**Background**

A car body shop moves a large pressed panel between stations with an industrial robot. It needs a pneumatic robot gripper that locates the panel on pins and clamps it at ten points. The maker builds body-shop grippers in many layouts, about twelve a year of this one. Panels are revised during a model's life, and the clamping points then move.

**Goals**

- Carry a 40 kg panel. Two clamping points lie far out, about 1.2 m and 1.4 m left of the robot's axis.
- Locate it by two holes for 24 mm pins, 507 mm apart across and 54 mm along. The pins draw clear of the panel against 500 N of drag, and can be set by 1 mm either way in three directions.
- Deliver four clamping points complete, able to carry the panel alone. Prepare the other six for jaws fitted later.
- Provide two rests near the middle, and mountings for two later supports, one to the left and one to the right.
- Grip a 1.5 mm flange with at least 500 N at each finished point, and keep the grip if air or valve power fails.
- Report both end positions of every clamp and pin.
- Let stations move in steps of 40 mm or less, with hand tools.

**Constraints**

- Robot face: ISO 9409-1-125-6-M10 with 80 H7 recess and 10 mm dowel.
- Supply: air at 6 bar, fieldbus, 24 V, 30 W.
- At most 3,000 × 2,200 × 820 mm in every clamp position, and 160 kg without panel.
- Normal handling adds 0.5 g. An emergency stop reaches 3 g in total, without permanent set.
- Indoor body shop: oil film, weld dust.
- A mid-priced product. No tooling that serves only this layout.

## Design

**What the panel asks of the gripper**

At 3 g the panel pulls with 40 × 9.81 × 3 = 1,180 N. If the four finished clamps share it evenly, each jaw must resist about 295 N trying to open it; the pins take the sideways load. The 500 N grip covers that, but not a jaw that takes over 42%; the true shares must be worked out from the panel's centre of mass.

I estimate the gripper at 125 kg. With the panel, the wrist joint sees 165 × 9.81 × 3 = 4.9 kN.

The hardest places are the two far left points. Everything out there hangs on one arm of the frame.

**A frame whose stations can move**

| Option | At the brief's limits | Verdict |
|---|---|---|
| Welded steel, 80 and 50 mm square tube, 3 mm wall | About 53 kg of tube; a moved station means cutting and welding | Loses |
| Slotted aluminium profile | Any position, but friction alone holds it, and a knock shifts a station | Loses |
| Perforated octagonal aluminium tube | About 31 kg of tube; steps of 30 mm, held by screws in holes | Chosen |

Two rails stand 450 mm apart, with four cross tubes. These are 80 mm across flats with 8 mm walls. Four outriggers and ten posts are 50 mm with 5 mm walls. All eight faces have 11 mm holes at 30 mm pitch, which take M8 blind rivet nuts from outside.

Gussets and saddles sit on two slanted faces and clear the flat between them by 0.5 mm, so they centre themselves. Each gusset has twelve M8 screws.

The holes cost about half the tube's bending strength. On the far left outrigger I estimate a section modulus of 3,900 mm³ through a ring of holes, and 246 N m at 1 g with the panel. At 3 g that is 3 × 246,000 / 3,900 = 190 MPa. 6063-T6 would yield, so the outriggers are 6061-T6 (240 MPa); the other tubes stay 6063-T6.

**Reaching the far left points**

A longer outrigger would need about 0.8 m more tube, plus a post, gusset and saddle for each clamp. Instead, one station's clamp plate runs on past its own clamp, carries the inner clamp, and holds a 55 × 20 mm bar for the outer one. This saves joints but costs stiffness. The plate's tongue under the bar is only 20 × 19 mm, with an estimated 210 MPa at worst, so this plate is 7075-T6.

**A grip that outlives the air**

The eight large clamps have an oval bore of 66 × 34 mm: 1,996 mm² × 0.6 MPa = 1,200 N. On a plain 30 mm crank that gives 36 N m, or 172 N at the near jaws, 209 mm from the shaft. Reaching 500 N would take a bore of about 86 mm, and the jaw would open when the air fails.

A toggle solves both. The link passes 1 mm beyond dead centre and the rod end stops against a collar, so load holds the clamp shut. A tap on the release pin breaks the lock by hand.

| Clamp | Piston force | Rated locking torque | Needed | Stroke |
|---|---|---|---|---|
| Large, 8 | 1,200 N | 160 N m | 151 N m at the far side jaws | 70 mm for 105° |
| Small, 2 | 750 N | 120 N m | set by later jaws | 82 mm for 135° |

The shaft runs in two 25 mm lined bushes. Two rollers on hard strips take the link's side force, 160 / 0.030 = 5.3 kN.

Grip comes from elastic give. Locked and empty, the jaws stand 0.1 mm apart, so the flange spreads them 1.4 mm. After play, with estimated gives of 1.9 and 1.06 mm/kN, the near jaws hold about 630 N and the far side jaws 1,200 N. The latter is within 6% of the locking torque: if those toggles won't close, their 2 mm jaw shims must be thinner. The long near fingers are therefore steel. In aluminium their 146 mm beam alone would add about 1 mm/kN, and the grip would fall to some 400 N.

**Pins that leave the panel**

The pin stands 38 mm above its seat and travels 40 mm, so it ends 2 mm below the panel. A 40 mm piston with a 16 mm rod draws it down with (1,257 − 201) × 0.6 = 633 N. A 32 mm piston would give only 362 N. Three 3 mm shims, exchanged for 2 to 4 mm ones that aren't in the model yet, set each pin in x, y and z.

**Pieces, materials and processes**

At twelve a year nearly everything is milled from plate or bar. Extrusion suits only sections that other layouts share.

| Pieces | Material | Process | What it asks of the shape |
|---|---|---|---|
| Tubes, saddles | 6063-T6; outriggers 6061-T6 | Extruded, sawn, drilled | One constant section |
| Gussets, plates, brackets, housings | 6061-T6 | Milled | Inside corners with a cutter's radius |
| Long clamp plate, short and middle fingers | 7075-T6 | Milled | Blended corners |
| Risers | 6061-T6 | Three milled plates, TIG welded | Open access to the seams |
| Jaws, arms, long fingers | C45 | Milled; jaws' faces hardened | Flat working faces |
| Shafts, links, rod ends | 42CrMo4 | Milled; shafts and links hardened, and ground where they run | Grinding stock |
| Rollers, tracks, locating pins | O1 tool steel | Turned or cut, hardened, ground | Simple rounds and flats |
| Shims | Stainless 304 | Laser cut | Open slots, to slide in under loosened screws |
| Sensor cassettes, guard | PA12 | Printed | No tool to pay for |

Paired dowels are tight in one piece and 0.03 mm free in the other, so spares fit without reaming.

**Air, signals and the robot's side**

Two bought valve terminals with seven valves each serve twelve cylinders. They hang beside the 55 mm thick robot adapter and end 7 mm short of the robot's face. Double-solenoid valves keep their state when power is cut. The controller therefore turns each coil off after its stroke, and switches the two pins together and the clamps in two groups of five.

Each clamp has a magnet and a sensor board; each pin has two cylinder switches. That makes 24 inputs. Each cylinder has two 6 mm hoses. Those of the clamps run, with their leads, through rings under the rails and behind the outriggers and the far cross tube.

**Building and servicing it**

1. Set the rivet nuts; join rails and inner tubes to the robot plate; add gussets, end tubes, outriggers and posts.
2. Fit adapter, terminals, saddles, risers and pins.
3. Build each clamp on the bench, then dowel and screw the eight large ones to their plates, and the plates to their saddles.
4. Add bar, its pack, small clamps and centre pillar; measure, shim, and connect hoses and leads.

For mounting, the adapter goes on the robot first. Four M10 screws from inside the robot plate then hold the gripper. In the working pose, the outer clamp's sag is measured and its pack milled down to match. A clamp comes off as one unit.

**Check against the brief**

| Target | Verdict |
|---|---|
| 40 kg, 3 g stop | To be tested: about 190 of 240 MPa in the far left outrigger |
| 0.5 g handling | To be tested: fatigue estimate uses 0.92 of the limit; the load cycles must be worked out before release, and the weakest piece thickened if they use up the rest |
| Far left points and pin spacing | Met: closed arms reach about 1.2 and 1.4 m; pins 507 and 54 mm apart |
| Ten points, four complete | Met; the other six have seats for their jaws, and one of them has its fixed jaw. That the four carry the panel alone is to be tested with the grip |
| Rests and support mountings | Met: two and two |
| 500 N grip | To be tested: estimated 630 and 1,200 N |
| Grip without air or valve power | Met: the link stands 1 mm past dead centre, with 0.03 mm of play in each eye |
| Pin draw 500 N | To be tested: 633 N before seal friction |
| Pin setting ±1 mm | Met once the 2 to 4 mm shims are added: 3 ± 1 mm in three directions |
| End positions reported | Met: 24 inputs |
| Steps of 40 mm or less | Met on the tubes: 30 mm. The two small clamps move only with the station that carries them; to move alone, they need more holes in its plate and bar |
| Robot face | Met: six M10 on 125 mm, a 79.97 mm ring for the 80 H7 recess, a 10 mm dowel |
| 3,000 × 2,200 × 820 mm | Met: about 2,620 × 1,770 × 630 with the large clamps closed, 2,730 × 1,970 × 740 over all arm swings |
| 160 kg | To be weighed: estimated 125 kg |
| 24 V, 30 W | To be tested: two terminals at 15 W leave no reserve, and the sensor boards and pin switches add up to 8.2 W if that figure leaves them out. That would make 38.2 W, so at most five valves switch at a time. If a terminal draws half of its 15 W at rest, the total is 2 × 7.5 + 5 × 7.5 / 7 + 8.2 = 28.6 W; the draw at rest is to be measured, and above 8.6 W each, smaller groups or terminals that draw less are needed. The groups may lengthen the cycle; the model's motion still shows all ten clamps moving at once |
| Oil film, weld dust | To be tested: closed clamp housings, wipers on rods and pins |
| No tooling for this layout only | Met: extruded sections are shared |
| Mid price | Not costed; pieces and bought parts are still to be priced |

The far left arm remains an open question. It limits the robot's acceleration, and lets the outer clamp sag an estimated 6 to 7 mm. Without packing, that point would lie too low by as much, so a 7 mm aluminium pack on the end of the bar lifts the clamp and the seat of its later jaw together. This holds only with the panel on top of the gripper: with the panel hung below, sag and pack would add up to 13 to 14 mm. The buyer has yet to say which it is; if hung, the pack must be left out, and bar and outrigger must be stiffer. The inner small clamp has no pack, and its sag remains to be calculated.

design.py (build123d, millimetres) builds the pieces and their assembly, and ends with product, the parts list, where each made piece names the folder of its shop programs. Part 1 of 3:

FILE: design.py
"""Ten-clamp pneumatic robot gripper for a car body panel, on a bolted frame of perforated octagonal tubes."""

import math
from collections import defaultdict

from build123d import *


X, Y, Z = Vector(1, 0, 0), Vector(0, 1, 0), Vector(0, 0, 1)
ROOT2 = math.sqrt(2)
THREAD_PITCH = {4: 0.7, 5: 0.8, 6: 1, 8: 1.25, 10: 1.5, 12: 1.5, 16: 1.5}
CLEAR = {4: 4.5, 5: 5.5, 6: 6.6, 8: 9, 10: 11, 12: 12.5}
COUNTERBORE = {4: 8, 5: 10, 6: 11, 8: 15, 10: 18, 12: 23}
PORT_D, PORT_PITCH, PORT_DRILL, PORT_DEPTH = 9.73, 0.907, 8.8, 7  # G1/8 to ISO 228
LEAD_IN = 0.5
SLIP = 0.03  # a pair of dowels is tight in one piece; the other is reamed this much over, so that spares go on without fitting
BLIND = 10  # depth of a blind hole for an 8 mm dowel

# Frame. Heights count from the axes of the main tubes.
LIFT = 125
PITCH = 30
MAIN, BRANCH = 80, 50  # across flats
TUBE_WALL, TUBE_HOLE, FIN = {MAIN: 8, BRANCH: 5}, 11, (4, 1.6)  # the holes take M8 blind rivet nuts
NUT_LIP, NUT_BULGE, NUT_THREAD = 0.5, 1.5, 8
BUTT = 45  # a tube ends this far from the axis of the tube that it meets
TUBES = {"Rail": (MAIN, 41), "Near cross tube": (MAIN, 26), "Far cross tube": (MAIN, 32), "Inner cross tube": (MAIN, 12),
         "Outrigger": (BRANCH, 15), "Pin post": (BRANCH, 6), "Side post": (BRANCH, 7), "Far post": (BRANCH, 8), "Near post": (BRANCH, 9)}
RAIL_X, END_Y = 225, 660
BAY_Y, BAY_HALF = -30, 150  # the middle bay: its centre, and from there to the inner cross tubes
OUTRIGGER_Y = {("near", -1): -150, ("near", 1): -180, ("far", -1): 300, ("far", 1): 330}
SIDE_POST_X, FAR_POST_X, NEAR_POST_X = 765, 525, {-1: -255, 1: 225}

# Gussets and saddles seat on the two slanted faces of a tube and clear the face between them.
WING, SEAT_RELIEF = 6, 0.5
WING_EDGE = {MAIN: 11, BRANCH: 10}
GUSSET_LEG, GUSSET_WEB, GUSSET_EYE, GUSSET_CORNER = 130, 10, 20, 5.5
GUSSET_SCREWS = (2 * PITCH, 3 * PITCH, 4 * PITCH)
GUSSET_EYE_AT = {MAIN: 70, BRANCH: 54}
GUSSETS = {"Main gusset": (MAIN, MAIN, 18), "Branch gusset": (MAIN, BRANCH, 13), "Post gusset": (BRANCH, BRANCH, 12)}
SADDLE_FACE, SADDLE_HALF, SADDLE_LENGTH, SHORT_SADDLE_LENGTH, SPOT_FACE = 40, 22, 90, 60, 14
SQUARE = [(a * PITCH / 2, b * PITCH / 2) for a in (-1, 1) for b in (-1, 1)]  # the four screws of a saddle or an angle block
SHIM, SHIM_SIDE, JAW_SHIMS = 3, 50, {"Jaw shim": 5, "Thin jaw shim": 2}

# Robot plate, and what stands on it.
TRAY_X, TRAY_Y = RAIL_X - MAIN / 2, BAY_HALF - MAIN / 2
TRAY_BOTTOM, TRAY_FLOOR, TRAY_RIM, TRAY_WALL = -55, -40, 20, 12
TRAY_END_SCREWS, TRAY_SIDE_SCREWS = [k * PITCH for k in range(-2, 3)], [k * 1.5 * PITCH for k in (-3, -1, 1, 3)]
ADAPTER, ADAPTER_SCREWS = (204, 180, 55), [(a * 89, b * 50) for a in (-1, 1) for b in (-1, 1)]
ROBOT_PCD, ROBOT_PILOT, ADAPTER_SPIGOT = 125, 80, 50  # robot flange ISO 9409-1-125-6-M10 with its 80 H7 recess
ROBOT_SCREWS, ROBOT_SCREW_SUNK = [Vector(ROBOT_PCD / 2, 0, 0).rotate(Axis.Z, 30 + 60 * k) for k in range(6)], ADAPTER[2] - 15
PILOT_SEAT, PILOT_PROUD, PILOT_BORE = 8, 5, 50  # the ring that enters the robot flange's recess
ADAPTER_DOWEL, ADAPTER_HOLLOW = (89, 0), (72, 45)
TERMINAL_X, TERMINAL_SCREW_Y, TERMINAL, TERMINAL_FACE = 150, 50, (60, 196, 48), 16  # the valves end 7 mm short of the robot's face
FLANGE, FLANGE_SCREWS = (162, 130, 20), [(a * 70, b * 41) for a in (-1, 1) for b in (-1, 1)]
FLANGE_DOWELS, BRIDGE_DOWELS, TONGUE_PLAY = [(-60, 0), (60, 0)], [(-29, 8), (31, -34)], 0.05
PILLAR_X, PILLAR_Y, PILLAR_TOP, PILLAR_WALL = (-56, 48), (-58, 22), 158, 14
PILLAR_FOOT = TRAY_FLOOR + FLANGE[2]
PILLAR_SCREWS, FACE_PLATE_SCREWS, FACE_PLATE = [(-25, 19), (25, 19)], [(-6, 106), (-6, 150)], 6
PILLAR_SPARE_HOLES = [(-36, 40), (36, 40)]
BRIDGE, BRIDGE_POCKET = 18, 10
BRIDGE_SCREWS, BRIDGE_POCKET_SCREWS = [(-49, 12), (31, 12)], [(-29, -34), (0, -34)]
REST_X, REST_Y = (-114, 76), -48
KEY_X, RIM_KEY_TOP = (-62, 32), 26

# Risers on the near outriggers.
RISER_SADDLE_X, SHELF = 600, 12
RISER_X, RISER_WIDTH, RISER_BASE, RISER_WALL, RISER_STRUT = 624, 52, 16, 19, 10
RISER_BACK, RISER_FRONT, RISER_HEIGHT, STRUT_TOP, STRUT_CHORD = 68, -140, 173, 118, 16
RISER_SCREWS = [(a * 16, y) for a in (-1, 1) for y in (28, 58)]

# Clamp stations: u runs from the post's axis toward the clamp, heights count from the post's top.
PLATE = 20
PLATE_Y = SADDLE_FACE + PLATE / 2
SIDE_PIVOT, NEAR_PIVOT = (102, 50), (137, 30)
ANVIL_TOP, SIDE_ANVIL, NEAR_ANVIL = 72, 7, -52
ROW = 15  # dowel, screw, dowel
BLOCK = 19  # jaws, arm extensions and angle blocks
EXTENSIONS = {"Short arm extension": (-126, -99, 5.5), "Middle arm extension": (-179, -145, 5.5), "Long arm extension": (-225, -200, 20)}  # tip, jaw screw, blend in the corner
EXTENSION_TOP, EXTENSION_FOOT, EXTENSION_WALL = 156, 80, 18
FIXED_JAWS = {"Fixed jaw": 66, "Rest block": 85, "Bar jaw": 100}
JAW_GAP = 0.1  # between locked, empty jaws
# A 1.5 mm flange spreads them 1.4 mm. The toggle's play takes 0.2 of that at the near jaws (209 from the shaft) and 0.13 at the far side jaws (126).
# Arm, extension, plate and toggle give 1.9 and 1.06 mm a kN: 630 N (130 N m) and 1,200 N (150 N m), of the 160 N m that the cylinder can lock.
JAW_SCREW, JAW_FOOT, MOVING_JAW, JAW_NOSE, JAW_LENGTH = 20, 18, 20 - JAW_GAP, -9, 47
JAW_PLATE, JAW_SIDE, CARRIER_SCREW = 14, 28, -15

# Extension bar on the far left station, in that station's coordinates.
BAR_U, BAR_Y, BAR_Z = (355, 761), (-95, -SADDLE_FACE), (-53, -33)
BAR_MIDDLE = sum(BAR_Y) / 2
BAR_SCREWS, BAR_JAW, BAR_SPARE_ROW = (391, 431, 471), 478, 720
BAR_DOWELS = (411, 451)  # between the screws, where bar and plate bend as one
BAR_SPARE_PAIR = 438
BAR_UPRIGHT, BAR_UPRIGHT_HEIGHT, BAR_UPRIGHT_SCREWS = 14, 70, (-12, 12)
BAR_PACK = 7  # makes up for the sag at the outer bar clamp; milled down to what is measured in the working pose
INNER_BAR_PIVOT, OUTER_BAR_PIVOT_Z = (323, 95), 57
INNER_BAR_PAD = 5  # holds the inner bar clamp off the plate, clear of the far side clamp's open arm

# Toggle clamps: the origin is on the arm's shaft, +X toward the back
HALF, HEAD_FRONT, HEAD_TOP, HEAD_EDGE = 24, -22, 50, 1.5
CRANK, ROD_X, OVER_CENTRE, PIVOT_PLAY = 30, 31, 1, 0.03  # the play is on the diameter, in the ground eyes, rollers and journals
PIN_SPAN = math.hypot(ROD_X, OVER_CENTRE)
LINK = round(PIN_SPAN + PIVOT_PLAY, 2)  # longer by the play of its eyes, so that it already bears on both pins in the locked clamp
JOURNAL, BUSH_D, BUSH_LENGTH, HUB, SHAFT_SQUARE, SHAFT_HALF = 25, 28, 12, 30, 19, 34.5
CAVITY, CAVITY_TOP, CAVITY_BACK, CHEEK, FORK_SLOT = 11, 42.5, 47.5, 10.8, 5.2
PIVOT_PIN, PIVOT_SEAT, EYE, LINK_WIDTH, LINK_BORE = 10, 9.97, 9, 10, 10 + PIVOT_PLAY
ROLLER_D, ROLLER_WIDTH, TRACK, TRACK_Z, GUIDE_DEPTH = 18, 6, 3.8, (-58, 38), 18
TRACK_X = ROD_X + ROLLER_D / 2  # the rollers lie on their tracks, and have their play on the unloaded side
ROD_D, ROD_END_LENGTH, ROD_THREAD, ROD_SOCKET, ROD_TAP, CAM_SCREW_Z = 16, 40, 14, 16.5, 16.5, -15.5
RELEASE_D, RELEASE_HEAD, RELEASE_RECESS, RELEASE_SUNK = 8, 14, 14.4, 5
RELEASE_TRAVEL = 9  # the toggle locks itself over the last 2.4 to 4.5 mm of the stroke; with the pin home the link leans 15 degrees
CAM, CAM_SET, MAGNET = 2, 1, (4, 10, 10)  # the cam's slot lets it be set this far either way
# The magnet's poles lie along the stroke, north toward the cylinder, so its field changes sign at its middle, by 15 mT a mm. The cam is set so that the middle passes
# the unipolar "closed" switch (3 to 12 mT) at dead centre: the signal comes 0.2 to 0.8 mm past it, with the toggle locked.
CASSETTE_HALF, CASSETTE_BACK, CASSETTE_LENGTH, CASSETTE_SCREW, SOCKET_X = 8, 63, 100, (58, -10), 94
LAMPS_AT = (-26, -41, -60)  # closed, power, open
BOARD, SWITCHES_AT = (92, 12.6, 1), (7, 31, 55, 79)  # the Hall switches from the cassette's top: one for "closed", three for "open"
# A solder link on the board's open side picks the switch for the set angle: 5 to 40, 45 to 85, or 90 to 135 degrees.
EAR, EAR_HALF, EAR_Z, EAR_SCREWS = 4, 22, (-79, -66), [(y, -71) for y in (-15, 15)]  # the cassette's flange, which seats on the housing's back
GUARD_X, GUARD_Z, GUARD_WALL = (84 + EAR, 106), (-122, -97), 2.5
SHOULDER_HOLE = (66, 16, 3)
FRONT_HOLES = [(y, z) for y in (-15, 15) for z in (-34, -64)]
PISTON, PISTON_RECESS, PISTON_PLAY, GROOVE, GROOVES = 20, 2, 0.3, 4, (2, 8, 14)
SEAL_GROOVE, BAND_GROOVE = 3, 1.25
BOLT_HEAD, BOLT_AF, BOLT_SHANK, BOLT_PLAIN, BOLT_TAP, BOLT_BORE = 8, 16, 24, 6, 12, 8.3
STOP_LENGTH, PLUG_THREAD = 90, 12
TUBE_LENGTH, SPIGOT, SPIGOT_PLAY, END_GAP = 106, 1.5, 0.2, 0.5
SEAL_LEAD_IN = (0.7, 2)  # 20 degrees at both mouths of a tube, wider than the cup seals stand proud
GASKET, GASKET_WIDTH, GASKET_SEAT, GASKET_DEPTH = 1, 2.3, 3.2, 0.8  # the tube seats on metal and squeezes it by a fifth
ROD_SEAL, TIE, CHANNEL_WIDTH, CHANNEL_DEPTH, PORT_MARK = (24, 6), 6, 3.4, 3, (9, 0.5)
CYLINDERS = {
    "50": dict(bore=(66, 34), tube=(86, 42), cap=(91, 46), cover=22, end=20, ties=(37, 16), tie_sunk=9, feed=-20, transfer=37.5, duct=4, head=-125, hollow=52, newtons=1200, newton_metres=160),
    "40": dict(bore=(40, 40), tube=(56, 46), cap=(62, 48), cover=12, end=16, ties=(22, 17), tie_sunk=7, feed=-17.5, transfer=24, duct=3, head=-96, hollow=68, newtons=750, newton_metres=120),
}
SMALL_HEAD = dict(size="40", floor=-92, back=66, cassette=12, opens=135, mount=6, screws=[(0, -54), (52, -73)], dowels=[(52, -54), (0, -73)],
                  joints=[(-11, -23), (55, 24), (-12, -85)], pins=[(10, -84), (-14, -49)], bands=[(-47, -43)])
HEADS = {
    "Head": dict(size="50", floor=-114, back=84, cassette=-22, opens=105, mount=10, screws=[(65, -55), (15, -100)], dowels=[(15, -55), (65, -100)],
                 joints=[(58, -10), (-8, -76)], pins=[(56, 20), (2, -115)], bands=[(-41, -37), (-88, -82)],
                 outline=[(-14, -125), (77, -125), (77, -110, 5.5), (84, -106), (84, -16, 6), (66, -6, 9), (66, HEAD_TOP, 18), (HEAD_FRONT, HEAD_TOP, 4), (HEAD_FRONT, -84), (-14, -92, 9)]),
    "Round head": dict(SMALL_HEAD, outline=[(HEAD_FRONT, -96), (66, -96), (66, HEAD_TOP, 30), (HEAD_FRONT, HEAD_TOP, 8)]),
    "Square head": dict(SMALL_HEAD, outline=[(HEAD_FRONT, -96), (66, -96), (66, -30), (63, 30), (58, HEAD_TOP, 14), (-8, HEAD_TOP), (HEAD_FRONT, 38)]),
}

# Clamp arms stand along +Z, offset toward -X. The fork is split along a diagonal of the shaft's square.
LEG, SPLIT_HALF, CAP, CAP_SCREW, CAP_GAP, CAP_THREAD, NOTCH_RADIUS, TONGUE = 10, 24, 20, 18.5, 2, 11.5, 2.75, 20
NEAR_LEG = dict(faces=(-45, -17), upper=[(-17, 51, 9)], lower=[(-45, 11, 12)])
ARMS = {
    "Clamp arm left": dict(NEAR_LEG, bridge=(78, 92), tip=140, offset=HALF + PLATE / 2),
    "Clamp arm right": dict(NEAR_LEG, bridge=(78, 92), tip=140, offset=-HALF - PLATE / 2),
    "Centre arm": dict(NEAR_LEG, bridge=(69, 82), tip=114, offset=0),
    "Cranked arm": dict(faces=(-67, -45), upper=[(3, 31, 6), (-45, 37, 9)], lower=[(-67, 8, 18), (-30, -4, 9)], bridge=(60, 74), tip=110, offset=0),
}
ARM_SCREWS, ARM_DOWEL = (98, 128), 113

# Pin units: the origin is on the pin's axis
PIN_UNIT, PIN_TOP, PIN_AT = 68, 340, {-1: (-294, -107), 1: (213, -161)}
PIN_BODY, PIN_CYLINDER, PIN_STROKE, PIN_RELIEF = 78, 69, 40, (34, 0.5)
PIN_D, PIN_PLAY, PIN_HEIGHT, PIN_FOOT, PIN_NOSE = 24, 0.04, 54, -27, 16
PIN_BUSH, PIN_WIPER = (28, 20), (32, 4)  # outside and length; the pin's shank stays in the wiper over the whole stroke
COLLAR_SPIGOT, PIN_SPIGOT, PILOT_PLAY = 2, 3, 0.03  # the collar is centred in the wiper's seat, and the body in the cylinder's bore
PIN_LEAD_IN = (SEAL_LEAD_IN[0], PIN_SPIGOT / 2)  # 25 degrees for the cup seals; the body's spigot is centred below it
TOMMY, ROD_TOMMY, NOSE_TOMMY = 4.2, -4.5, 43  # holes for 4 mm tommy bars: one holds the rod through the vent while the other turns the pin
COLLAR_D, COLLAR, SEAT_D, SEAT, COLLAR_SCREW = 66, 12, 40, 16, 19
COLLAR_BORE, COLLAR_SEAM = PIN_D + 0.5, (6, 6.6)
PIN_SCREWS, PIN_DOWELS = [(-15, -24), (15, -69)], [(15, -24), (-15, -69)]
PIN_TIE, PIN_TIE_SUNK, PIN_FEED, PIN_TRANSFER, PIN_DUCT, PIN_CHANNEL, SWITCH_GROOVE = 26, 8, -12, 26, 5.5, (14.5, 27.7), 17
SWITCH, SWITCH_EAR, SWITCHES = (6, 5, 18), 8, [(-1, -PIN_SPIGOT - PISTON / 2), (1, -PIN_SPIGOT - PISTON / 2 - PIN_STROKE)]  # groove and height of each
SWITCH_BED, SWITCH_BED_HALF, SWITCH_X, SWITCH_SET = 27, 19, 5, 3  # a bed in the back brings the switches 25 from the axis, into 11 mT of the magnet ring
STACK_TOP, STACK_WIDTH, STACK_ROW = 326, 52, 301
PIN_SADDLE_Z, LEFT_STACK_Y, RIGHT_STACK_Y = 180, -98, -101
LEFT_FOOT_TOP, RIGHT_FOOT_TOP, LEFT_UPRIGHT_X, RIGHT_STACK_X, LEFT_PLATE_ROW, PIN_PLATE = 246, 240, -169, 114, -231, 16
RIGHT_TOE_X = RIGHT_STACK_X - 27

PRESSURE, PAYLOAD = 6, 40  # bar; kg of panel
JAWED, CLAMPS = 4, 10  # four clamps have both jaws and can carry the panel alone; the others have only the seats for theirs
HOSE, LEAD, STRAND, BEND = 6, 4, 6.5, 22
ELBOW_Z, ELBOW_REACH, PASSING, PLUG_LENGTH = 11, 20, 30, 30
TERMINAL_ROWS, OUTLET_LEVELS, INPUT_LEVEL, TERMINAL_PORT, M12_SOCKET = [(k - 3) * 28 for k in range(7)], (-7, -21), -39, 8, 12
SUPPLIES = {  # on a terminal's ends: across, level and length of the port; the bulkhead's place behind the inner cross tube's axis; the line's diameter
    "Power": dict(x=-28, z=-12, port=M12_SOCKET, y=4, d=6.5),
    "Bus": dict(x=-28, z=-36, port=M12_SOCKET, y=4, d=6.5),
    "Air": dict(x=-2, z=-24, port=14, y=31, d=10),
}
SUPPLY_X, SUPPLY_Y, SUPPLY_DROP, SUPPLY_WALL, BULKHEAD_D, BULKHEAD_FLANGE = (-26, 44), (-14, 46), 64, 10, 16, 3
DRESS_CLAMP_X, DRESS_PACK, DRESS_DROP = -2.5 * PITCH, 42, 38
HOSE_RINGS = {"Hose ring": (32, 28, 18), "Small hose ring": (20, 17, 8)}  # bore, its centre above the face, stud
BAR_RINGS, BAR_RING_Y, POST_RING_Z = (370, 560, 690), BAR_Y[0] + 10, 5 * PITCH


def toggle(angle):
    """Height of the rod's pin when the arm stands open by this angle."""
    if angle == 0:
        return CRANK + OVER_CENTRE
    x, z = CRANK * math.sin(math.radians(angle)), CRANK * math.cos(math.radians(angle))
    return z - math.sqrt(PIN_SPAN**2 - (ROD_X - x) ** 2)


def piston_top(size):
    """Top of the piston in the closed clamp."""
    return CYLINDERS[size]["head"] - CYLINDERS[size]["cover"] - SPIGOT - END_GAP


def rod_length(size):
    return toggle(0) - ROD_END_LENGTH - piston_top(size) + PISTON_RECESS


def cam_drop(head):
    """From the trip cam's screw down to the middle of its magnet."""
    return toggle(0) + CAM_SCREW_Z - head["cassette"] + SWITCHES_AT[0] - OVER_CENTRE


PIN_ROD_LENGTH = PIN_BODY + PIN_SPIGOT + PIN_FOOT + PISTON_RECESS


# Features that the pieces share. A corner is (a, b) or (a, b, radius).

PLANES = {"X": Plane.YZ, "Y": Plane.XZ, "Z": Plane.XY}
FROM_BASE = (Align.CENTER, Align.CENTER, Align.MIN)
CUT = Mode.SUBTRACT


def outline(plane, corners):
    with BuildSketch(plane) as sketch:
        Polygon(*[c[:2] for c in corners], align=None)
        for a, b, radius in (c for c in corners if len(c) == 3 and c[2]):
            fillet(sketch.vertices().sort_by_distance((a, b, 0))[0], radius)
    return sketch.sketch


def prism(axis, corners, start, end, mode=Mode.ADD):
    plane = PLANES[axis].offset(-end if axis == "Y" else start)
    extrude(outline(plane, corners), amount=end - start, dir=plane.z_dir, mode=mode)


def box(a0, a1, b0, b1, radius=0):
    return [(a0, b0, radius), (a1, b0, radius), (a1, b1, radius), (a0, b1, radius)]


def centred(length, width, radius=0):
    return box(-length / 2, length / 2, -width / 2, width / 2, radius)


def slot(axis, centre, length, width, start, end, mode=CUT, angle=0):
    plane = PLANES[axis].offset(-end if axis == "Y" else start)
    with BuildSketch(plane) as sketch:
        with Locations(centre):
            SlotOverall(length, width, rotation=angle) if length > width else Circle(width / 2)
    extrude(sketch.sketch, amount=end - start, dir=plane.z_dir, mode=mode)


def hexagon(af, start, end, mode=Mode.ADD):
    with BuildSketch(Plane.XY.offset(start)) as sketch:
        RegularPolygon(af / 2, 6, major_radius=False)
    extrude(sketch.sketch, amount=end - start, mode=mode)


def turned(corners, mode=Mode.ADD):
    """A half section of (radius, z) corners, turned about Z."""
    revolve(outline(Plane.XZ, corners), Axis.Z, mode=mode)


def drilled(mouths, way, d, depth):
    with Locations(*[Plane(m, z_dir=way) for m in mouths]):
        Cylinder(d / 2, depth, align=FROM_BASE, mode=CUT)


def tapped(mouths, way, size, depth, blind=True):
    drilled(mouths, way, size, depth)
    if blind:
        drilled(mouths, way, round(size - THREAD_PITCH[size] + 0.01, 1), depth + 2.5 * THREAD_PITCH[size])


def reamed(mouths, way, d, depth):
    """A reamed hole with a lead-in chamfer."""
    drilled(mouths, way, d, depth)
    with Locations(*[Plane(m, z_dir=way) for m in mouths]):
        Cone(d / 2 + LEAD_IN, d / 2, LEAD_IN, align=FROM_BASE, mode=CUT)


def counterbored(mouths, way, size, depth, sunk):
    drilled(mouths, way, CLEAR[size], depth)
    drilled(mouths, way, COUNTERBORE[size], sunk)


def ported(mouths, way):
    drilled(mouths, way, PORT_D, PORT_DEPTH)
    drilled(mouths, way, PORT_DRILL, PORT_DEPTH + 2.5)


def either(centre, along, step=ROW):
    return [Vector(centre) + along * (k * step) for k in (-1, 1)]


def square(centre, a, b):
    return [Vector(centre) + a * u + b * v for u, v in SQUARE]


def block_holes(centre, way, a, b, thick, threaded):
    """Four screws on a square, and two dowels between them along b."""
    if threaded:
        tapped(square(centre, a, b), way, 8, thick, blind=False)
    else:
        drilled(square(centre, a, b), way, CLEAR[8], thick)
    reamed(either(centre, b), way, 8 + SLIP if threaded else 8, thick)


def slanted(radial, along):
    """A point beside a tube's slanted face: out along the face's normal, then along the face away from the relieved flat."""
    return (radial - along) / ROOT2, (radial + along) / ROOT2


def both_wings(half):
    return [(c[0], -c[1], *c[2:]) for c in reversed(half)] + half


def seat(af):
    """Half of the vee that sits on a tube, from the relieved flat outward."""
    return [(af / 2 + SEAT_RELIEF, af / ROOT2 - af / 2 - SEAT_RELIEF), slanted(af / 2, WING_EDGE[af])]


def octagon(af):
    return [(af / 2 / math.cos(math.pi / 8) * math.cos(a), af / 2 / math.cos(math.pi / 8) * math.sin(a)) for a in (math.pi / 8 + k * math.pi / 4 for k in range(8))]


def tube_bore(af):
    """Inside of a tube, with a fin in each corner."""
    corner, (high, width) = (af / 2 - TUBE_WALL[af]) / math.cos(math.pi / 8), FIN
    root = corner - width / 2 * math.tan(math.pi / 8)
    fin = [(root, -width / 2), (corner - high, -width / 2), (corner - high, width / 2), (root, width / 2)]
    return [tuple(Vector(p).rotate(Axis.Z, 22.5 + 45 * k))[:2] for k in range(8) for p in fin]


# Frame


def make_tube(name):
    """Octagonal tube along X, with a row of countersunk holes in every face."""
    af, count = TUBES[name]
    half = count * PITCH / 2
    with BuildPart() as tube:
        prism("X", octagon(af), -half, half)
        prism("X", tube_bore(af), -half, half, CUT)
        with Locations(*[Rot(45 * k, 0, 0) * Pos(0, 0, af / 2) for k in range(8)]):
            with GridLocations(PITCH, 0, count, 1):
                CounterSinkHole(TUBE_HOLE / 2, TUBE_HOLE / 2 + NUT_LIP, TUBE_WALL[af], 90)
    return tube.part


def make_gusset(name):
    """Joins a tube along X to one along Y: a winged channel on each, and a web between them."""
    a, b, eave = GUSSETS[name]
    wall = {af: (af / 2 + WING) * ROOT2 - eave for af in (a, b)}
    ridge = {af: slanted(af / 2 + WING, WING_EDGE[af]) for af in (a, b)}
    high, far = ridge[a][1] + 5, GUSSET_LEG + 5
    with BuildPart() as gusset:
        for axis, af in (("X", a), ("Y", b)):
            prism(axis, both_wings([(wall[af] + 4, eave - 4), ridge[af], (0, ridge[af][1])]), 0, GUSSET_LEG)
        prism("Z", [(wall[b], wall[a], GUSSET_CORNER), (far, wall[a]), (far, far), (wall[b], far)], -high, high, CUT)
        prism("Z", [(0, 0), (GUSSET_LEG, 0), (GUSSET_LEG, wall[a]), (wall[b], GUSSET_LEG), (0, GUSSET_LEG)], -GUSSET_WEB / 2, GUSSET_WEB / 2)
        for axis, af in (("X", a), ("Y", b)):
            edge = seat(af)[1]
            prism(axis, both_wings([*seat(af), (edge[0] + high - edge[1], high), (-1, high)]), -1, far, CUT)
        drilled([(GUSSET_EYE_AT[b], GUSSET_EYE_AT[a], GUSSET_WEB / 2)], -Z, GUSSET_EYE, GUSSET_WEB)
        for mouths, way in gusset_screws(name, "a") + gusset_screws(name, "b"):
            drilled(mouths, way, CLEAR[8], WING)
    return gusset.part


def gusset_screws(name, leg):
    af, along, out = (GUSSETS[name][0], X, Y) if leg == "a" else (GUSSETS[name][1], Y, X)
    normals = [(out + Z * side) / ROOT2 for side in (1, -1)]
    return [([along * s + n * (af / 2 + WING) for s in GUSSET_SCREWS], -n) for n in normals]


def saddle_section():
    shoulder = (BRANCH / 2 + WING) * ROOT2 - SADDLE_HALF
    return both_wings([*seat(BRANCH), slanted(BRANCH / 2 + WING, WING_EDGE[BRANCH]), (shoulder, SADDLE_HALF), (SADDLE_FACE, SADDLE_HALF)])


def saddle_screws(length):
    normals = [(X + Y * side) / ROOT2 for side in (1, -1)]
    return [(either(n * (BRANCH / 2 + WING), Z, (length - PITCH) / 2), -n) for n in normals]


def make_saddle(length=SADDLE_LENGTH):
    """Sits on a 50 mm tube that runs along Z, and gives it a tapped face toward +X."""
    with BuildPart() as saddle:
        prism("Z", saddle_section(), -length / 2, length / 2)
        for mouths, way in saddle_screws(length):
            drilled(mouths, way, CLEAR[8], WING)
            drilled(mouths, -way, SPOT_FACE, 20)
        face = X * SADDLE_FACE
        tapped(square(face, Y, Z) if length == SADDLE_LENGTH else either(face, Z), -X, 8, 25, blind=False)
        if length == SADDLE_LENGTH:
            reamed(either(face, Z), -X, 8 + SLIP, 25)
    return saddle.part


def make_robot_plate():
    """A tray that fills the middle bay and is screwed to its four tubes."""
    with BuildPart() as tray:
        prism("Z", centred(2 * TRAY_X, 2 * TRAY_Y), TRAY_BOTTOM, TRAY_RIM)
        prism("Z", centred(2 * (TRAY_X - TRAY_WALL), 2 * (TRAY_Y - TRAY_WALL), 11), TRAY_FLOOR, TRAY_RIM, CUT)
        slot("Z", (118, 0), 72, 22, TRAY_FLOOR - 1, TRAY_FLOOR, angle=90)
        floor = TRAY_FLOOR - TRAY_BOTTOM
        for mouths, way in tray_screws():
            drilled(mouths, way, CLEAR[8], TRAY_WALL)
        drilled([(x, y, TRAY_FLOOR) for x, y in ADAPTER_SCREWS], -Z, CLEAR[10], floor)
        tapped([(x, y, TRAY_FLOOR) for x, y in FLANGE_SCREWS], -Z, 8, floor, blind=False)
        bosses = [(a * TERMINAL_X, b * TERMINAL_SCREW_Y, TRAY_FLOOR) for a in (-1, 1) for b in (-1, 1)]
        tapped(bosses, -Z, 8, floor, blind=False)
        drilled(bosses, -Z, 20, 1)
        reamed([(0, 0, TRAY_BOTTOM)], Z, ADAPTER_SPIGOT, 6)
        reamed([(*ADAPTER_DOWEL, TRAY_BOTTOM)], Z, 8, BLIND)
        reamed([(x, y, TRAY_FLOOR) for x, y in FLANGE_DOWELS], -Z, 8, BLIND)
    return tray.part


def tray_screws():
    ends = [([(s * (TRAY_X - TRAY_WALL), y, 0) for y in TRAY_END_SCREWS], X * s) for s in (-1, 1)]
    return ends + [([(x, s * (TRAY_Y - TRAY_WALL), 0) for x in TRAY_SIDE_SCREWS], Y * s) for s in (-1, 1)]


def make_robot_adapter():
    """Goes on the robot's flange first."""
    length, width, thick = ADAPTER
    with BuildPart() as adapter:
        prism("Z", centred(length, width, 20), -thick, 0)
        spigot = ADAPTER_SPIGOT / 2 - 0.02
        turned([(0, 0), (spigot, 0), (spigot, 4), (spigot - 1, 5), (0, 5)])
        reamed([(0, 0, -thick)], Z, ROBOT_PILOT, PILOT_SEAT)
        drilled([(0, 0, -thick)], Z, *ADAPTER_HOLLOW)
        counterbored(ROBOT_SCREWS, -Z, 10, thick, ROBOT_SCREW_SUNK)
        reamed([(ROBOT_PCD / 2, 0, -thick)], Z, 10, 12)
        tapped([(x, y, 0) for x, y in ADAPTER_SCREWS], -Z, 10, 23)
        reamed([(*ADAPTER_DOWEL, 0)], -Z, 8, 13)
    return adapter.part


def centring_ring_section():
    r = ROBOT_PILOT / 2 - 0.015
    return [(PILOT_BORE / 2, -PILOT_PROUD), (r - 1, -PILOT_PROUD), (r, 1 - PILOT_PROUD), (r, PILOT_SEAT), (PILOT_BORE / 2, PILOT_SEAT)]


def make_centring_ring():
    """Stands out of the adapter into the 80 H7 recess of the ISO 9409-1 flange. It is"""
    with BuildPart() as ring:
        turned(centring_ring_section())
    return ring.part


def make_supply_bracket():
    """Hangs under the far inner cross tube, and carries the three bulkheads at which the robot's dress pack ends. It is"""
    (toe, face), top = SUPPLY_X, -MAIN / 2
    back, bottom = face - SUPPLY_WALL, top - SUPPLY_DROP
    with BuildPart() as bracket:
        prism("Y", [(toe, top), (toe, top - WING), (back, top - WING, 8.5), (back, bottom), (face, bottom), (face, top)], *SUPPLY_Y)
        drilled(either(Z * top, X, PITCH / 2), -Z, CLEAR[8], WING)
        tapped([(face, line["y"], TRAY_BOTTOM + line["z"]) for line in SUPPLIES.values()], -X, BULKHEAD_D, SUPPLY_WALL, blind=False)
    return bracket.part


def make_pillar_flange():
    inner, inset = PILLAR_Y[0] + PILLAR_WALL, PILLAR_WALL + TONGUE_PLAY
    with BuildPart() as flange:
        prism("Z", centred(*FLANGE[:2], 22), TRAY_FLOOR, PILLAR_FOOT)
        prism("Z", box(PILLAR_X[0] + inset, PILLAR_X[1] - inset, inner, inner + 22, 3), PILLAR_FOOT, 32)  # the tongue that locates the pillar
        reamed([(x, y, TRAY_FLOOR) for x, y in FLANGE_DOWELS], Z, 8 + SLIP, BLIND)
        drilled([(x, y, PILLAR_FOOT) for x, y in FLANGE_SCREWS], -Z, CLEAR[8], FLANGE[2])
        tapped([(x, inner, z) for x, z in PILLAR_SCREWS], Y, 8, 22, blind=False)
    return flange.part


def make_pillar():
    (left, right), (front, back) = PILLAR_X, PILLAR_Y
    roof = PILLAR_TOP - 24
    with BuildPart() as pillar:
        prism("Y", box(left, right, PILLAR_FOOT, PILLAR_TOP), front, back)
        room = [(left + PILLAR_WALL, PILLAR_FOOT), (right - PILLAR_WALL, PILLAR_FOOT), (right - PILLAR_WALL, roof, 11), (left + PILLAR_WALL, roof, 11)]
        prism("Y", room, front + PILLAR_WALL, back, CUT)  # open at the back
        drilled([(x, front, z) for x, z in PILLAR_SCREWS], Y, CLEAR[8], PILLAR_WALL)
        tapped([(x, front, z) for x, z in FACE_PLATE_SCREWS], Y, 5, 9)
        tapped([(x, y, PILLAR_TOP) for x, y in BRIDGE_SCREWS + BRIDGE_POCKET_SCREWS], -Z, 8, 15)
        tapped([(x, front, z) for x, z in PILLAR_SPARE_HOLES], Y, 5, 9)
        reamed([(x, y, PILLAR_TOP) for x, y in BRIDGE_DOWELS], -Z, 8, BLIND)
    return pillar.part


def make_face_plate():
    back = PILLAR_Y[0]
    with BuildPart() as plate:
        prism("Y", [(-39, 63, 2), (38, 63, 2), (38, 170, 2), (14, 190, 2), (-39, 190, 2)], back - FACE_PLATE, back)
        drilled([(x, back - FACE_PLATE, z) for x, z in FACE_PLATE_SCREWS], Y, CLEAR[5], FACE_PLATE)
    return plate.part


def make_bridge_plate():
    top, front = PILLAR_TOP + BRIDGE, PILLAR_Y[0]
    left, right = REST_X[0] - BLOCK / 2, REST_X[1] + BLOCK / 2
    with BuildPart() as bridge:
        prism("Z", [(left, front), (right, front), (right, front + 21), (43, front + 21, 7), (43, 37, 2), (-63, 37, 2), (-63, front + 21, 7), (left, front + 21)], PILLAR_TOP, top)
        prism("Z", [(-42, front), (13, front), (13, front + 37, 7), (-42, front + 37, 7)], top - BRIDGE_POCKET, top, CUT)
        drilled([(x, y, top) for x, y in BRIDGE_SCREWS + BRIDGE_POCKET_SCREWS], -Z, CLEAR[8], BRIDGE)
        reamed([(x, y, PILLAR_TOP) for x, y in BRIDGE_DOWELS], Z, 8 + SLIP, BLIND)
        for x, inward in zip(REST_X, (1, -1)):
            tapped([(x + inward * JAW_SCREW, REST_Y, top)], -Z, 8, BRIDGE, blind=False)
            reamed([(x + inward * (JAW_SCREW + ROW), REST_Y, top)], -Z, 8, BRIDGE)
    return bridge.part


def rim_key_screws():
    normal = (Y + Z) / ROOT2
    return either(normal * (MAIN / 2 + WING), X), -normal


def make_rim_key():
    """Holds the robot plate's near wall down against the inner cross tube, whose axis is X."""
    lip = MAIN / 2 + TRAY_WALL
    with BuildPart() as key:
        prism("X", [(MAIN / ROOT2 - TRAY_RIM, TRAY_RIM), (lip, TRAY_RIM), (lip, RIM_KEY_TOP), ((MAIN / 2 + WING) * ROOT2 - RIM_KEY_TOP, RIM_KEY_TOP),
                    slanted(MAIN / 2 + WING, WING_EDGE[MAIN]), slanted(MAIN / 2, WING_EDGE[MAIN])], *KEY_X)
        drilled(*rim_key_screws(), CLEAR[8], WING)
    return key.part


def make_riser_shelf(side):
    """On the short saddle of a near outrigger; X counts from the saddle's middle."""
    reach = RISER_X - RISER_SADDLE_X
    half = SHORT_SADDLE_LENGTH / 2
    with BuildPart() as shelf:
        prism("Z", [(-half, -SADDLE_HALF, 2), (half, -SADDLE_HALF, 2), (half, 15, 7), (reach + RISER_WIDTH / 2, 15, 2), (reach + RISER_WIDTH / 2, RISER_BACK, 2),
                    (reach - RISER_WIDTH / 2, RISER_BACK, 2), (-half, 40, 8)], 0, SHELF)
        counterbored(either(Z * SHELF, X), -Z, 8, SHELF, 8.5)
        tapped([(reach + x, y, SHELF) for x, y in RISER_SCREWS], -Z, 8, SHELF, blind=False)
        if side < 0:
            mirror(about=Plane.YZ, mode=Mode.REPLACE)
    return shelf.part


def make_riser_base():
    with BuildPart() as base:
        prism("Z", box(-RISER_WIDTH / 2, RISER_WIDTH / 2, RISER_FRONT, RISER_BACK), 0, RISER_BASE)
        drilled([(x, y, 0) for x, y in RISER_SCREWS], Z, CLEAR[8], RISER_BASE)
    return base.part


def make_riser():
    """The upright, TIG welded to base and strut; its six holes take a panel support."""
    with BuildPart() as riser:
        prism("Y", box(-RISER_WIDTH / 2, RISER_WIDTH / 2, RISER_BASE, RISER_HEIGHT), RISER_FRONT, RISER_FRONT + RISER_WALL)
        row = Vector(0, RISER_FRONT, RISER_HEIGHT - 10 - PITCH / 2)
        tapped(square(row, X, Z), Y, 8, RISER_WALL, blind=False)
        reamed(either(row, Z), Y, 8, RISER_WALL)
    return riser.part


def make_riser_strut():
    half, inner = RISER_STRUT / 2, RISER_FRONT + RISER_WALL
    heel, sill = inner + STRUT_CHORD, RISER_BASE + STRUT_CHORD
    with BuildPart() as strut:
        prism("X", [(inner, RISER_BASE), (RISER_BACK - 4, RISER_BASE), (RISER_BACK - 4, RISER_BASE + 10, 5), (inner, STRUT_TOP)], -half, half)
        prism("X", [(heel, sill, 9), (heel + 115, sill, 6), (heel, sill + 57, 9)], -half, half, CUT)
    return strut.part


# Clamp stations


def station_holes(pivot, anvil):
    """What all clamp plates have: screws and dowels to the saddle and to the clamp, and the row for the fixed jaw."""
    head, face = HEADS["Head"], -PLATE / 2
    block_holes((0, face, -SADDLE_LENGTH / 2), Y, X, Z, PLATE, False)
    drilled([(pivot[0] + x, face, pivot[1] + z) for x, z in head["screws"]], Y, CLEAR[10], PLATE)
    reamed([(pivot[0] + x, face, pivot[1] + z) for x, z in head["dowels"]], Y, 10, PLATE)
    tapped([(anvil, 0, ANVIL_TOP)], -Z, 8, 14)
    reamed(either((anvil, 0, ANVIL_TOP), X), -Z, 8 + SLIP, 12)


ANVIL_ARM = [(SIDE_ANVIL + 23, 7, 9), (SIDE_ANVIL + 23, ANVIL_TOP, 1), (SIDE_ANVIL - 25, ANVIL_TOP, 1), (SIDE_ANVIL - 25, 3, 7), (-30, 3, 2), (-30, -72, 4)]


def make_clamp_plate():
    with BuildPart() as plate:
        prism("Y", [*ANVIL_ARM, (30, -72, 9), (45, -64, 9), (180, -64, 10), (180, 7, 10)], -PLATE / 2, PLATE / 2)
        slot("Y", (102, -28), 106, 18, -PLATE / 2, PLATE / 2)
        slot("Y", (SIDE_ANVIL, 27), 48, 18, -PLATE / 2, PLATE / 2, angle=90)
        station_holes(SIDE_PIVOT, SIDE_ANVIL)
    return plate.part


def make_long_clamp_plate():
    """Runs on past its own clamp to carry the inner bar clamp and the extension bar."""
    u, z = INNER_BAR_PIVOT
    head, end = HEADS["Round head"], BAR_SCREWS[-1] + 19
    inner, outer, top, face = u - 62, BAR_U[0] - 17, z - 47, PLATE / 2 + INNER_BAR_PAD
    with BuildPart() as plate:
        prism("Y", [*ANVIL_ARM, (end, -72, 6), (end, BAR_Z[0]), (outer, BAR_Z[0], 9), (outer, top, 3),
                    (inner, top, 3), (inner, 7, 9)], -PLATE / 2, PLATE / 2)
        prism("Y", box(inner, outer, 7, top, 3), PLATE / 2, face)
        slot("Y", (180, -28), 262, 18, -PLATE / 2, PLATE / 2)
        slot("Y", (SIDE_ANVIL, 27), 48, 18, -PLATE / 2, PLATE / 2, angle=90)
        station_holes(SIDE_PIVOT, SIDE_ANVIL)
        drilled([(u - x, -PLATE / 2, z + h) for x, h in head["screws"]], Y, CLEAR[6], PLATE + INNER_BAR_PAD)
        reamed([(u - x, -PLATE / 2, z + h) for x, h in head["dowels"]], Y, 6, PLATE + INNER_BAR_PAD)
        drilled([(s, 0, -72) for s in BAR_SCREWS], Z, CLEAR[8], BAR_Z[0] + 72)
        reamed([(s, 0, BAR_Z[0]) for s in BAR_DOWELS], -Z, 8, BLIND)
    return plate.part


def make_near_clamp_plate():
    with BuildPart() as plate:
        prism("Y", [(NEAR_ANVIL + 28, ANVIL_TOP, 2), (NEAR_ANVIL - 30, ANVIL_TOP, 2), (NEAR_ANVIL - 30, 42, 10), (-30, -15, 20), (-30, -72, 6), (40, -72, 9), (70, -84, 20),
                    (215, -84, 10), (215, -13, 6), (70, -13, 15), (36, 22, 6)], -PLATE / 2, PLATE / 2)
        slot("Y", (128, -48), 110, 18, -PLATE / 2, PLATE / 2)
        station_holes(NEAR_PIVOT, NEAR_ANVIL)
    return plate.part


def make_arm_extension(name):
    tip, screw, blend = EXTENSIONS[name]
    back, under = NEAR_LEG["faces"][0], EXTENSION_TOP - EXTENSION_WALL
    front = back - EXTENSION_WALL
    with BuildPart() as extension:
        prism("Y", [(back, EXTENSION_FOOT), (back, EXTENSION_TOP - 12), (back - 12, EXTENSION_TOP), (tip, EXTENSION_TOP, 1), (tip, under, 1),
                    (front, under, blend), (front, EXTENSION_FOOT, 2)], -BLOCK / 2, BLOCK / 2)
        tapped([(back, 0, z) for z in ARM_SCREWS], -X, 8, EXTENSION_WALL + blend, blind=False)
        reamed([(back, 0, ARM_DOWEL)], -X, 8, EXTENSION_WALL)
        drilled([(screw, 0, EXTENSION_TOP)], -Z, CLEAR[8], EXTENSION_WALL)
        reamed(either((screw, 0, EXTENSION_TOP), X), -Z, 8, EXTENSION_WALL)
    return extension.part


def make_fixed_jaw(name):
    """A column about Z with its foot toward +X; the panel lies on its top."""
    half, toe = BLOCK / 2, JAW_SCREW + ROW + 8
    with BuildPart() as jaw:
        prism("Y", [(-half, 0), (toe, 0), (toe, JAW_FOOT, 1), (half, JAW_FOOT, 3.5), (half, FIXED_JAWS[name], 2), (-half, FIXED_JAWS[name], 2)], -half, half)
        drilled([(JAW_SCREW, 0, 0)], Z, CLEAR[8], JAW_FOOT)
        reamed([(JAW_SCREW + ROW, 0, 0)], Z, 8, JAW_FOOT)
    return jaw.part


def make_moving_jaw():
    half, body = JAW_LENGTH / 2, -14
    with BuildPart() as jaw:
        prism("Y", [(-half, 0), (-half, body + 4), (JAW_NOSE - BLOCK / 2, -MOVING_JAW, 2), (JAW_NOSE + BLOCK / 2 + 5, -MOVING_JAW, 2), (half, body, 2), (half, 0)], -BLOCK / 2, BLOCK / 2)
        tapped([(0, 0, 0)], -Z, 8, 14)
        reamed(either((0, 0, 0), X), -Z, 8 + SLIP, 9)
    return jaw.part


def make_jaw_shim(thick):
    """Slotted, so that it slides in without taking the screw and dowels out."""
    with BuildPart() as shim:
        prism("Z", centred(JAW_LENGTH + 4, BLOCK, 1), 0, thick)
        for k in (-1, 0, 1):
            slot("Z", (k * ROW, BLOCK / 2), BLOCK + CLEAR[8], CLEAR[8], 0, thick, angle=90)
    return shim.part


def make_jaw_plate():
    """Sets the fixed jaw of a far side station behind the clamp plate."""
    top, column = JAW_PLATE / 2, CARRIER_SCREW + JAW_NOSE
    with BuildPart() as plate:
        prism("Z", [(column - 8, -PLATE / 2, 2), (SIDE_ANVIL + 23, -PLATE / 2, 2), (SIDE_ANVIL + 23, JAW_SIDE + 11, 2), (column - 12, JAW_SIDE + 11, 2), (column - 12, 8, 2)], -top, top)
        drilled([(SIDE_ANVIL, 0, top)], -Z, CLEAR[8], JAW_PLATE)
        tapped([(column + JAW_SCREW, JAW_SIDE, top)], -Z, 8, JAW_PLATE, blind=False)
        reamed([*either((SIDE_ANVIL, 0, top), X), (column + JAW_SCREW + ROW, JAW_SIDE, top)], -Z, 8, JAW_PLATE)
    return plate.part


def make_jaw_carrier():
    """Sets the moving jaw of a far side station behind the arm extension."""
    top, screw = JAW_PLATE / 2, SIDE_PIVOT[0] + EXTENSIONS["Short arm extension"][1]
    with BuildPart() as carrier:
        prism("Z", [(CARRIER_SCREW - 15, -PLATE / 2, 2), (screw + 23, -PLATE / 2, 2), (screw + 23, 14, 2), (CARRIER_SCREW + 25, JAW_SIDE + 10, 2),
                    (CARRIER_SCREW - 24, JAW_SIDE + 10, 2), (CARRIER_SCREW - 24, 0, 2)], -top, top)
        tapped([(screw, 0, top)], -Z, 8, JAW_PLATE, blind=False)
        drilled([(CARRIER_SCREW, JAW_SIDE, top)], -Z, CLEAR[8], JAW_PLATE)
        reamed(either((screw, 0, top), X), -Z, 8 + SLIP, JAW_PLATE)
        reamed(either((CARRIER_SCREW, JAW_SIDE, top), X), -Z, 8, JAW_PLATE)
    return carrier.part


def make_extension_bar():
    bottom, top = BAR_Z
    with BuildPart() as bar:
        prism("Z", box(*BAR_U, *BAR_Y, 1), bottom, top)
        tapped([(u, -PLATE_Y, top) for u in BAR_SCREWS] + [(u, BAR_MIDDLE, top) for u in (BAR_JAW + JAW_SCREW, BAR_SPARE_ROW)], -Z, 8, top - bottom, blind=False)
        reamed([(BAR_JAW + JAW_SCREW + ROW, BAR_MIDDLE, top), *either((BAR_SPARE_ROW, BAR_MIDDLE, top), X)], -Z, 8, top - bottom)
        drilled([(BAR_U[1] - BAR_UPRIGHT / 2, BAR_MIDDLE + y, top) for y in BAR_UPRIGHT_SCREWS], -Z, CLEAR[8], top - bottom)
        reamed(either((BAR_SPARE_PAIR, BAR_MIDDLE, top), Y, 9), -Z, 6, top - bottom)
        reamed([(u, -PLATE_Y, bottom) for u in BAR_DOWELS], Z, 8 + SLIP, BLIND)
        tapped([(u, BAR_RING_Y, bottom) for u in BAR_RINGS], Z, 8, 10)  # for the hose rings
    return bar.part


def make_bar_upright():
    """Carries the outer bar clamp by its front face."""
    half = BAR_UPRIGHT / 2
    with BuildPart() as upright:
        prism("X", [(-HALF, 0), (HALF, 0), (HALF, BAR_UPRIGHT_HEIGHT, 3), (-HALF, BAR_UPRIGHT_HEIGHT, 3)], -half, half)
        drilled([(half, y, OUTER_BAR_PIVOT_Z + z - BAR_Z[1]) for y, z in FRONT_HOLES], -X, CLEAR[6], BAR_UPRIGHT)
        tapped([(0, y, 0) for y in BAR_UPRIGHT_SCREWS], Z, 8, 17)
    return upright.part


def make_bar_pack():
    """Lifts the outer bar clamp's upright and the seat of its later jaw; in the station's coordinates, like the bar."""
    middle = BAR_U[1] - BAR_UPRIGHT / 2
    with BuildPart() as pack:
        prism("Z", box(BAR_SPARE_ROW - 30, BAR_U[1], BAR_MIDDLE - HALF, BAR_MIDDLE + HALF, 1), 0, BAR_PACK)
        drilled([(middle, BAR_MIDDLE + y, BAR_PACK) for y in BAR_UPRIGHT_SCREWS], -Z, CLEAR[8], BAR_PACK)
        drilled([(BAR_SPARE_ROW + k * ROW, BAR_MIDDLE, BAR_PACK) for k in (-1, 0, 1)], -Z, CLEAR[8], BAR_PACK)
    return pack.part

# Toggle clamps


def make_head_half(name, side):
    """Half of a clamp's housing, on the +Y or -Y side of the split."""
    head = HEADS[name]
    cylinder, floor, top = CYLINDERS[head["size"]], head["floor"], head["cassette"]
    guide = ROD_X - ROLLER_D / 2 - 0.2
    with BuildPart() as half:
        prism("Y", head["outline"], 0, HALF)
        chamfer([e for e in half.edges().group_by(Axis.Y)[-1] if e.center().Z > cylinder["head"] + 0.1], HEAD_EDGE)
        for low, high in head["bands"]:
            prism("Y", box(HEAD_FRONT - 1, 90, low, high), HALF - HEAD_EDGE, HALF, CUT)
        prism("Y", [(-12, CAVITY_TOP, 5.5), (-16.5, 4, 12), (-16.5, -10, 12), (10, -36, 12), (guide, -54, 4), (guide, floor, 3.5), (CAVITY_BACK, floor, 3.5), (CAVITY_BACK, CAVITY_TOP, 5.5)], 0, CAVITY, CUT)
        prism("Y", box(guide, TRACK_X + TRACK, TRACK_Z[0] - 4, TRACK_Z[1] + 4, 3.5), 0, GUIDE_DEPTH, CUT)
        prism("Y", box(ROD_X - ROD_D / 2 - 0.5, ROD_X + ROD_D / 2 + 0.5, cylinder["head"], floor + 5), 0, ROD_D / 2 + 0.5, CUT)
        prism("Y", box(ROD_X - RELEASE_D / 2 - 0.1, ROD_X + RELEASE_D / 2 + 0.1, CAVITY_TOP, HEAD_TOP), 0, RELEASE_D / 2 + 0.1, CUT)
        drilled([(ROD_X, 0, HEAD_TOP)], -Z, RELEASE_RECESS, RELEASE_SUNK)
        prism("Y", box(CAVITY_BACK - 5, 90, top - CASSETTE_LENGTH, top, 3.5), 0, CASSETTE_HALF, CUT)
        reamed([(0, CAVITY, 0)], Y, BUSH_D, HALF - CAVITY)
        reamed([(x, 0, z) for x, z in head["pins"]], Y, 6 + SLIP if side > 0 else 6, 9)
        for x, z in head["screws"]:
            tapped([(x, HALF, z)], -Y, head["mount"], HALF - CASSETTE_HALF if x > CAVITY_BACK else 12.5, blind=x < CAVITY_BACK)
        for x, z in head["dowels"]:
            reamed([(x, HALF, z)], -Y, head["mount"] + SLIP, HALF - CASSETTE_HALF if x > CAVITY_BACK else 12)
        tapped([(HEAD_FRONT, y, z) for y, z in FRONT_HOLES if y > 0], X, 6, 10)
        tapped([(ROD_X + s * cylinder["ties"][0], cylinder["ties"][1], cylinder["head"]) for s in (-1, 1)], Z, TIE, 14.5)
        tapped([(head["back"], y, top + z) for y, z in EAR_SCREWS if y > 0], -X, 4, 9.2)
        if name == "Head":
            tapped([SHOULDER_HOLE], -X, 4, 7)
        joints, keeper = [(x, HALF, z) for x, z in head["joints"]], [(CASSETTE_SCREW[0], HALF, top + CASSETTE_SCREW[1])]
        if side > 0:
            counterbored(joints, -Y, 6, HALF, 7)
            counterbored(keeper, -Y, 4, HALF, 6)
        else:
            tapped([(x, 0, z) for x, _, z in joints], Y, 6, 14.5)
            tapped([(x, CASSETTE_HALF, z) for x, _, z in keeper], Y, 4, 10.5)
            mirror(about=Plane.XZ, mode=Mode.REPLACE)
    return half.part


def make_crank_shaft(stock=0):
    """Shaft with square ends and a forked crank."""
    journal = JOURNAL - PIVOT_PLAY + 2 * stock
    with BuildPart() as shaft:
        with BuildSketch(Plane.XZ):
            Circle(HUB / 2)
            with Locations((0, CRANK)):
                Circle(EYE)
            lean = (HUB / 2 - EYE) / CRANK
            flank = math.sqrt(1 - lean**2)
            Polygon((HUB / 2 * flank, HUB / 2 * lean), (EYE * flank, CRANK + EYE * lean), (-EYE * flank, CRANK + EYE * lean), (-HUB / 2 * flank, HUB / 2 * lean), align=None)
        extrude(amount=CHEEK, both=True)
        slot("Y", (0, 0), journal, journal, -HALF - 0.3, HALF + 0.3, Mode.ADD)
        prism("Y", centred(SHAFT_SQUARE, SHAFT_SQUARE, 3.5), -SHAFT_HALF, SHAFT_HALF)
        prism("X", box(-FORK_SLOT, FORK_SLOT, 10, CRANK + EYE), -HUB / 2, HUB / 2, CUT)
        reamed([(0, CHEEK, CRANK)], -Y, PIVOT_SEAT - 2 * stock, 2 * CHEEK)
    return shaft.part


def make_link(stock=0):
    """Toggle link from the rod's pin at the origin to the crank's pin toward -X. It is"""
    with BuildPart() as link:
        slot("Y", (-LINK / 2, 0), LINK + 2 * EYE, 2 * EYE, -LINK_WIDTH / 2, LINK_WIDTH / 2, Mode.ADD)
        reamed([(x, LINK_WIDTH / 2, 0) for x in (0, -LINK)], -Y, LINK_BORE - 2 * stock, LINK_WIDTH)
    return link.part


def make_rod_end():
    """Fork on the piston rod."""
    with BuildPart() as fork:
        prism("Y", [(-EYE, -ROD_END_LENGTH, 2.5), (EYE, -ROD_END_LENGTH, 2.5), (EYE, EYE, 6), (-EYE, EYE, 6)], -CHEEK, CHEEK)
        prism("X", box(-FORK_SLOT, FORK_SLOT, -EYE - 2, EYE), -EYE, EYE, CUT)
        reamed([(0, CHEEK, 0)], -Y, PIVOT_SEAT, 2 * CHEEK)
        tapped([(0, 0, -ROD_END_LENGTH)], Z, 10, ROD_SOCKET)
        tapped([(EYE, 0, CAM_SCREW_Z)], -X, 4, 7.5)
    return fork.part


def make_roller():
    """Runs on the rod end's pin and carries the toggle's side load. It is"""
    with BuildPart() as roller:
        turned(box(LINK_BORE / 2, ROLLER_D / 2, 0, ROLLER_WIDTH))
    return roller.part


def make_track(stock=0):
    """Hard strip that a roller runs on."""
    with BuildPart() as track:
        prism("Z", centred(TRACK_Z[1] - TRACK_Z[0], GUIDE_DEPTH - CAVITY), -stock, TRACK + stock)
    return track.part


def make_trip_cam(head):
    """Carries the magnet past the switches."""
    with BuildPart() as cam:
        prism("Z", box(-5.5, cam_drop(head) + MAGNET[2] / 2 + 0.5, -5, 5, 1), 0, CAM)
        slot("Z", (0, 0), CLEAR[4] + 2 * CAM_SET, CLEAR[4], 0, CAM)
    return cam.part


def release_pin_section():
    """The collar, between the rod end and the housing's roof, stops the toggle just past dead centre. Driving the head into its recess breaks the lock."""
    foot, r, neck = toggle(0) + EYE, RELEASE_HEAD / 2, RELEASE_D / 2
    head = HEAD_TOP - RELEASE_SUNK + RELEASE_TRAVEL
    return [(0, foot), (r, foot), (r, CAVITY_TOP), (neck, CAVITY_TOP), (neck, head), (r, head), (r, head + 1), (r - 1, head + 2), (0, head + 2)]


def make_release_pin():
    with BuildPart() as pin:
        turned(release_pin_section())
    return pin.part


def rod_section(length, stock=0):
    r = ROD_D / 2 - 0.02 + stock
    return [(0, -length), (r - 0.5, -length), (r, 0.5 - length), (r, -1), (r - 1, 0), (3.8, 0), (3.8, 3), (5, 3), (5, ROD_THREAD - 1), (4, ROD_THREAD), (0, ROD_THREAD)]


def make_rod(length, hollow=0):
    """Piston rod, M10 above its shoulder and tapped for the piston bolt."""
    with BuildPart() as rod:
        turned(rod_section(length))
        tapped([(0, 0, -length)], Z, 12, ROD_TAP)
        if hollow:
            drilled([(0, 0, -length)], Z, 12 - THREAD_PITCH[12], hollow)
        else:
            drilled([(0, ROD_D / 2, ROD_TOMMY)], -Y, TOMMY, ROD_D)
    return rod.part


def make_piston_bolt():
    """Holds the piston on its rod. In a clamp the opening stop is screwed through it, and sets the angle from 5 degrees up. It is"""
    with BuildPart() as bolt:
        hexagon(BOLT_AF, -BOLT_HEAD, 0)
        turned([(0, 0), (6, 0), (6, BOLT_SHANK - 1), (5, BOLT_SHANK), (0, BOLT_SHANK)])
        tapped([(0, 0, -BOLT_HEAD)], Z, 8, BOLT_TAP, blind=False)
        drilled([(0, 0, BOLT_SHANK)], -Z, BOLT_BORE, BOLT_SHANK + BOLT_HEAD - BOLT_TAP)
    return bolt.part


def bore(size, grow, start, end, mode=Mode.ADD):
    """The cylinder's bore, oval or round, grown all round."""
    length, width = CYLINDERS[size]["bore"]
    slot("Z", (0, 0), length + 2 * grow, width + 2 * grow, start, end, mode)


def make_piston(size):
    """Grooves for two cup seals with a wear band between them. It is"""
    with BuildPart() as piston:
        bore(size, -PISTON_PLAY - SEAL_GROOVE, -PISTON, 0)
        bore(size, -PISTON_PLAY - BAND_GROOVE, -GROOVES[1] - GROOVE, -GROOVES[1])
        for top, bottom in zip((0, *(g + GROOVE for g in GROOVES)), (*GROOVES, PISTON)):
            bore(size, -PISTON_PLAY, -bottom, -top)
        reamed([(0, 0, 0)], -Z, ROD_D, PISTON_RECESS)
        counterbored([(0, 0, -PISTON)], Z, 12, PISTON, BOLT_HEAD)
    return piston.part


def tie_places(size):
    a, b = CYLINDERS[size]["ties"]
    return [(s * a, t * b) for s in (-1, 1) for t in (-1, 1)]


def tube_section(size):
    """The oval tube passes between its tie rods; the round one has them inside its corners."""
    a, b = (v / 2 for v in CYLINDERS[size]["tube"])
    nose, flank = (8, a - 14) if size == "50" else (b - 1.5, a - 1.5)
    quarter = [(a, nose), *([(a - 9, nose + 3)] if size == "50" else []), (flank, b)]
    upper = quarter + [(-x, y) for x, y in reversed(quarter)]
    return upper + [(x, -y) for x, y in reversed(upper)]


def make_cylinder_tube(size):
    """Its bore is polished to Ra 0.4, before hard anodising and after."""
    cylinder = CYLINDERS[size]
    with BuildPart() as tube:
        prism("Z", tube_section(size), -TUBE_LENGTH, 0)
        bore(size, 0, -TUBE_LENGTH, 0, CUT)
        for end in (0, -1):
            mouth = tube.faces().sort_by(Axis.Z)[end]
            chamfer(mouth.inner_wires().sort_by(SortBy.LENGTH)[-1].edges(), *SEAL_LEAD_IN, reference=mouth)
        drilled([(cylinder["transfer"], 0, 0)], -Z, cylinder["duct"], TUBE_LENGTH)  # air to the rod side
        if size == "40":
            drilled([(x, y, 0) for x, y in tie_places(size)], -Z, CLEAR[TIE], TUBE_LENGTH)
    return tube.part


def make_gasket(size, transfer, duct):
    """A ring round the bore, with an eye round the air duct. It is"""
    with BuildPart() as gasket:
        bore(size, GASKET_WIDTH, -GASKET, 0)
        slot("Z", (transfer, 0), 0, duct + 2 * GASKET_WIDTH, -GASKET, 0, Mode.ADD)
        bore(size, 0, -GASKET, 0, CUT)
        drilled([(transfer, 0, 0)], -Z, duct + 0.6, GASKET)
    return gasket.part


def gasket_groove(size, transfer, duct, low, play=SPIGOT_PLAY):
    bore(size, GASKET_SEAT + SPIGOT_PLAY - play, low, low + GASKET_DEPTH, CUT)
    slot("Z", (transfer, 0), 0, duct + 2 * GASKET_WIDTH + 0.4, low, low + GASKET_DEPTH)
    bore(size, -play, low, low + GASKET_DEPTH)


def make_rod_cover(size):
    cylinder = CYLINDERS[size]
    thick = cylinder["cover"]
    with BuildPart() as cover:
        prism("Z", centred(*cylinder["cap"], 3), -thick, 0)
        gasket_groove(size, cylinder["transfer"], cylinder["duct"], -thick)
        bore(size, -SPIGOT_PLAY, -thick - SPIGOT, -thick)
        inner = cylinder["bore"][0] / 2 - 6
        outer = cylinder["transfer"] + CHANNEL_WIDTH / 2
        slot("Z", ((inner + outer) / 2, 0), outer - inner, CHANNEL_WIDTH, -thick - SPIGOT, CHANNEL_DEPTH - thick)  # air into the bore
        drilled([(0, 0, 0)], -Z, ROD_D + 0.5, thick + SPIGOT)
        reamed([(0, 0, 0)], -Z, *ROD_SEAL)
        drilled([(x, y, 0) for x, y in tie_places(size)], -Z, CLEAR[TIE], thick)
    return cover.part


def cap_ports(size, back_port=False):
    """Mouth and outward direction of the closing and the opening port."""
    cylinder = CYLINDERS[size]
    ports = [(Vector(cylinder[p], 0, -cylinder["end"]), -Z) for p in ("feed", "transfer")]
    return [ports[0], (Vector(cylinder["cap"][0] / 2, 0, -cylinder["end"] / 2), X)] if back_port else ports
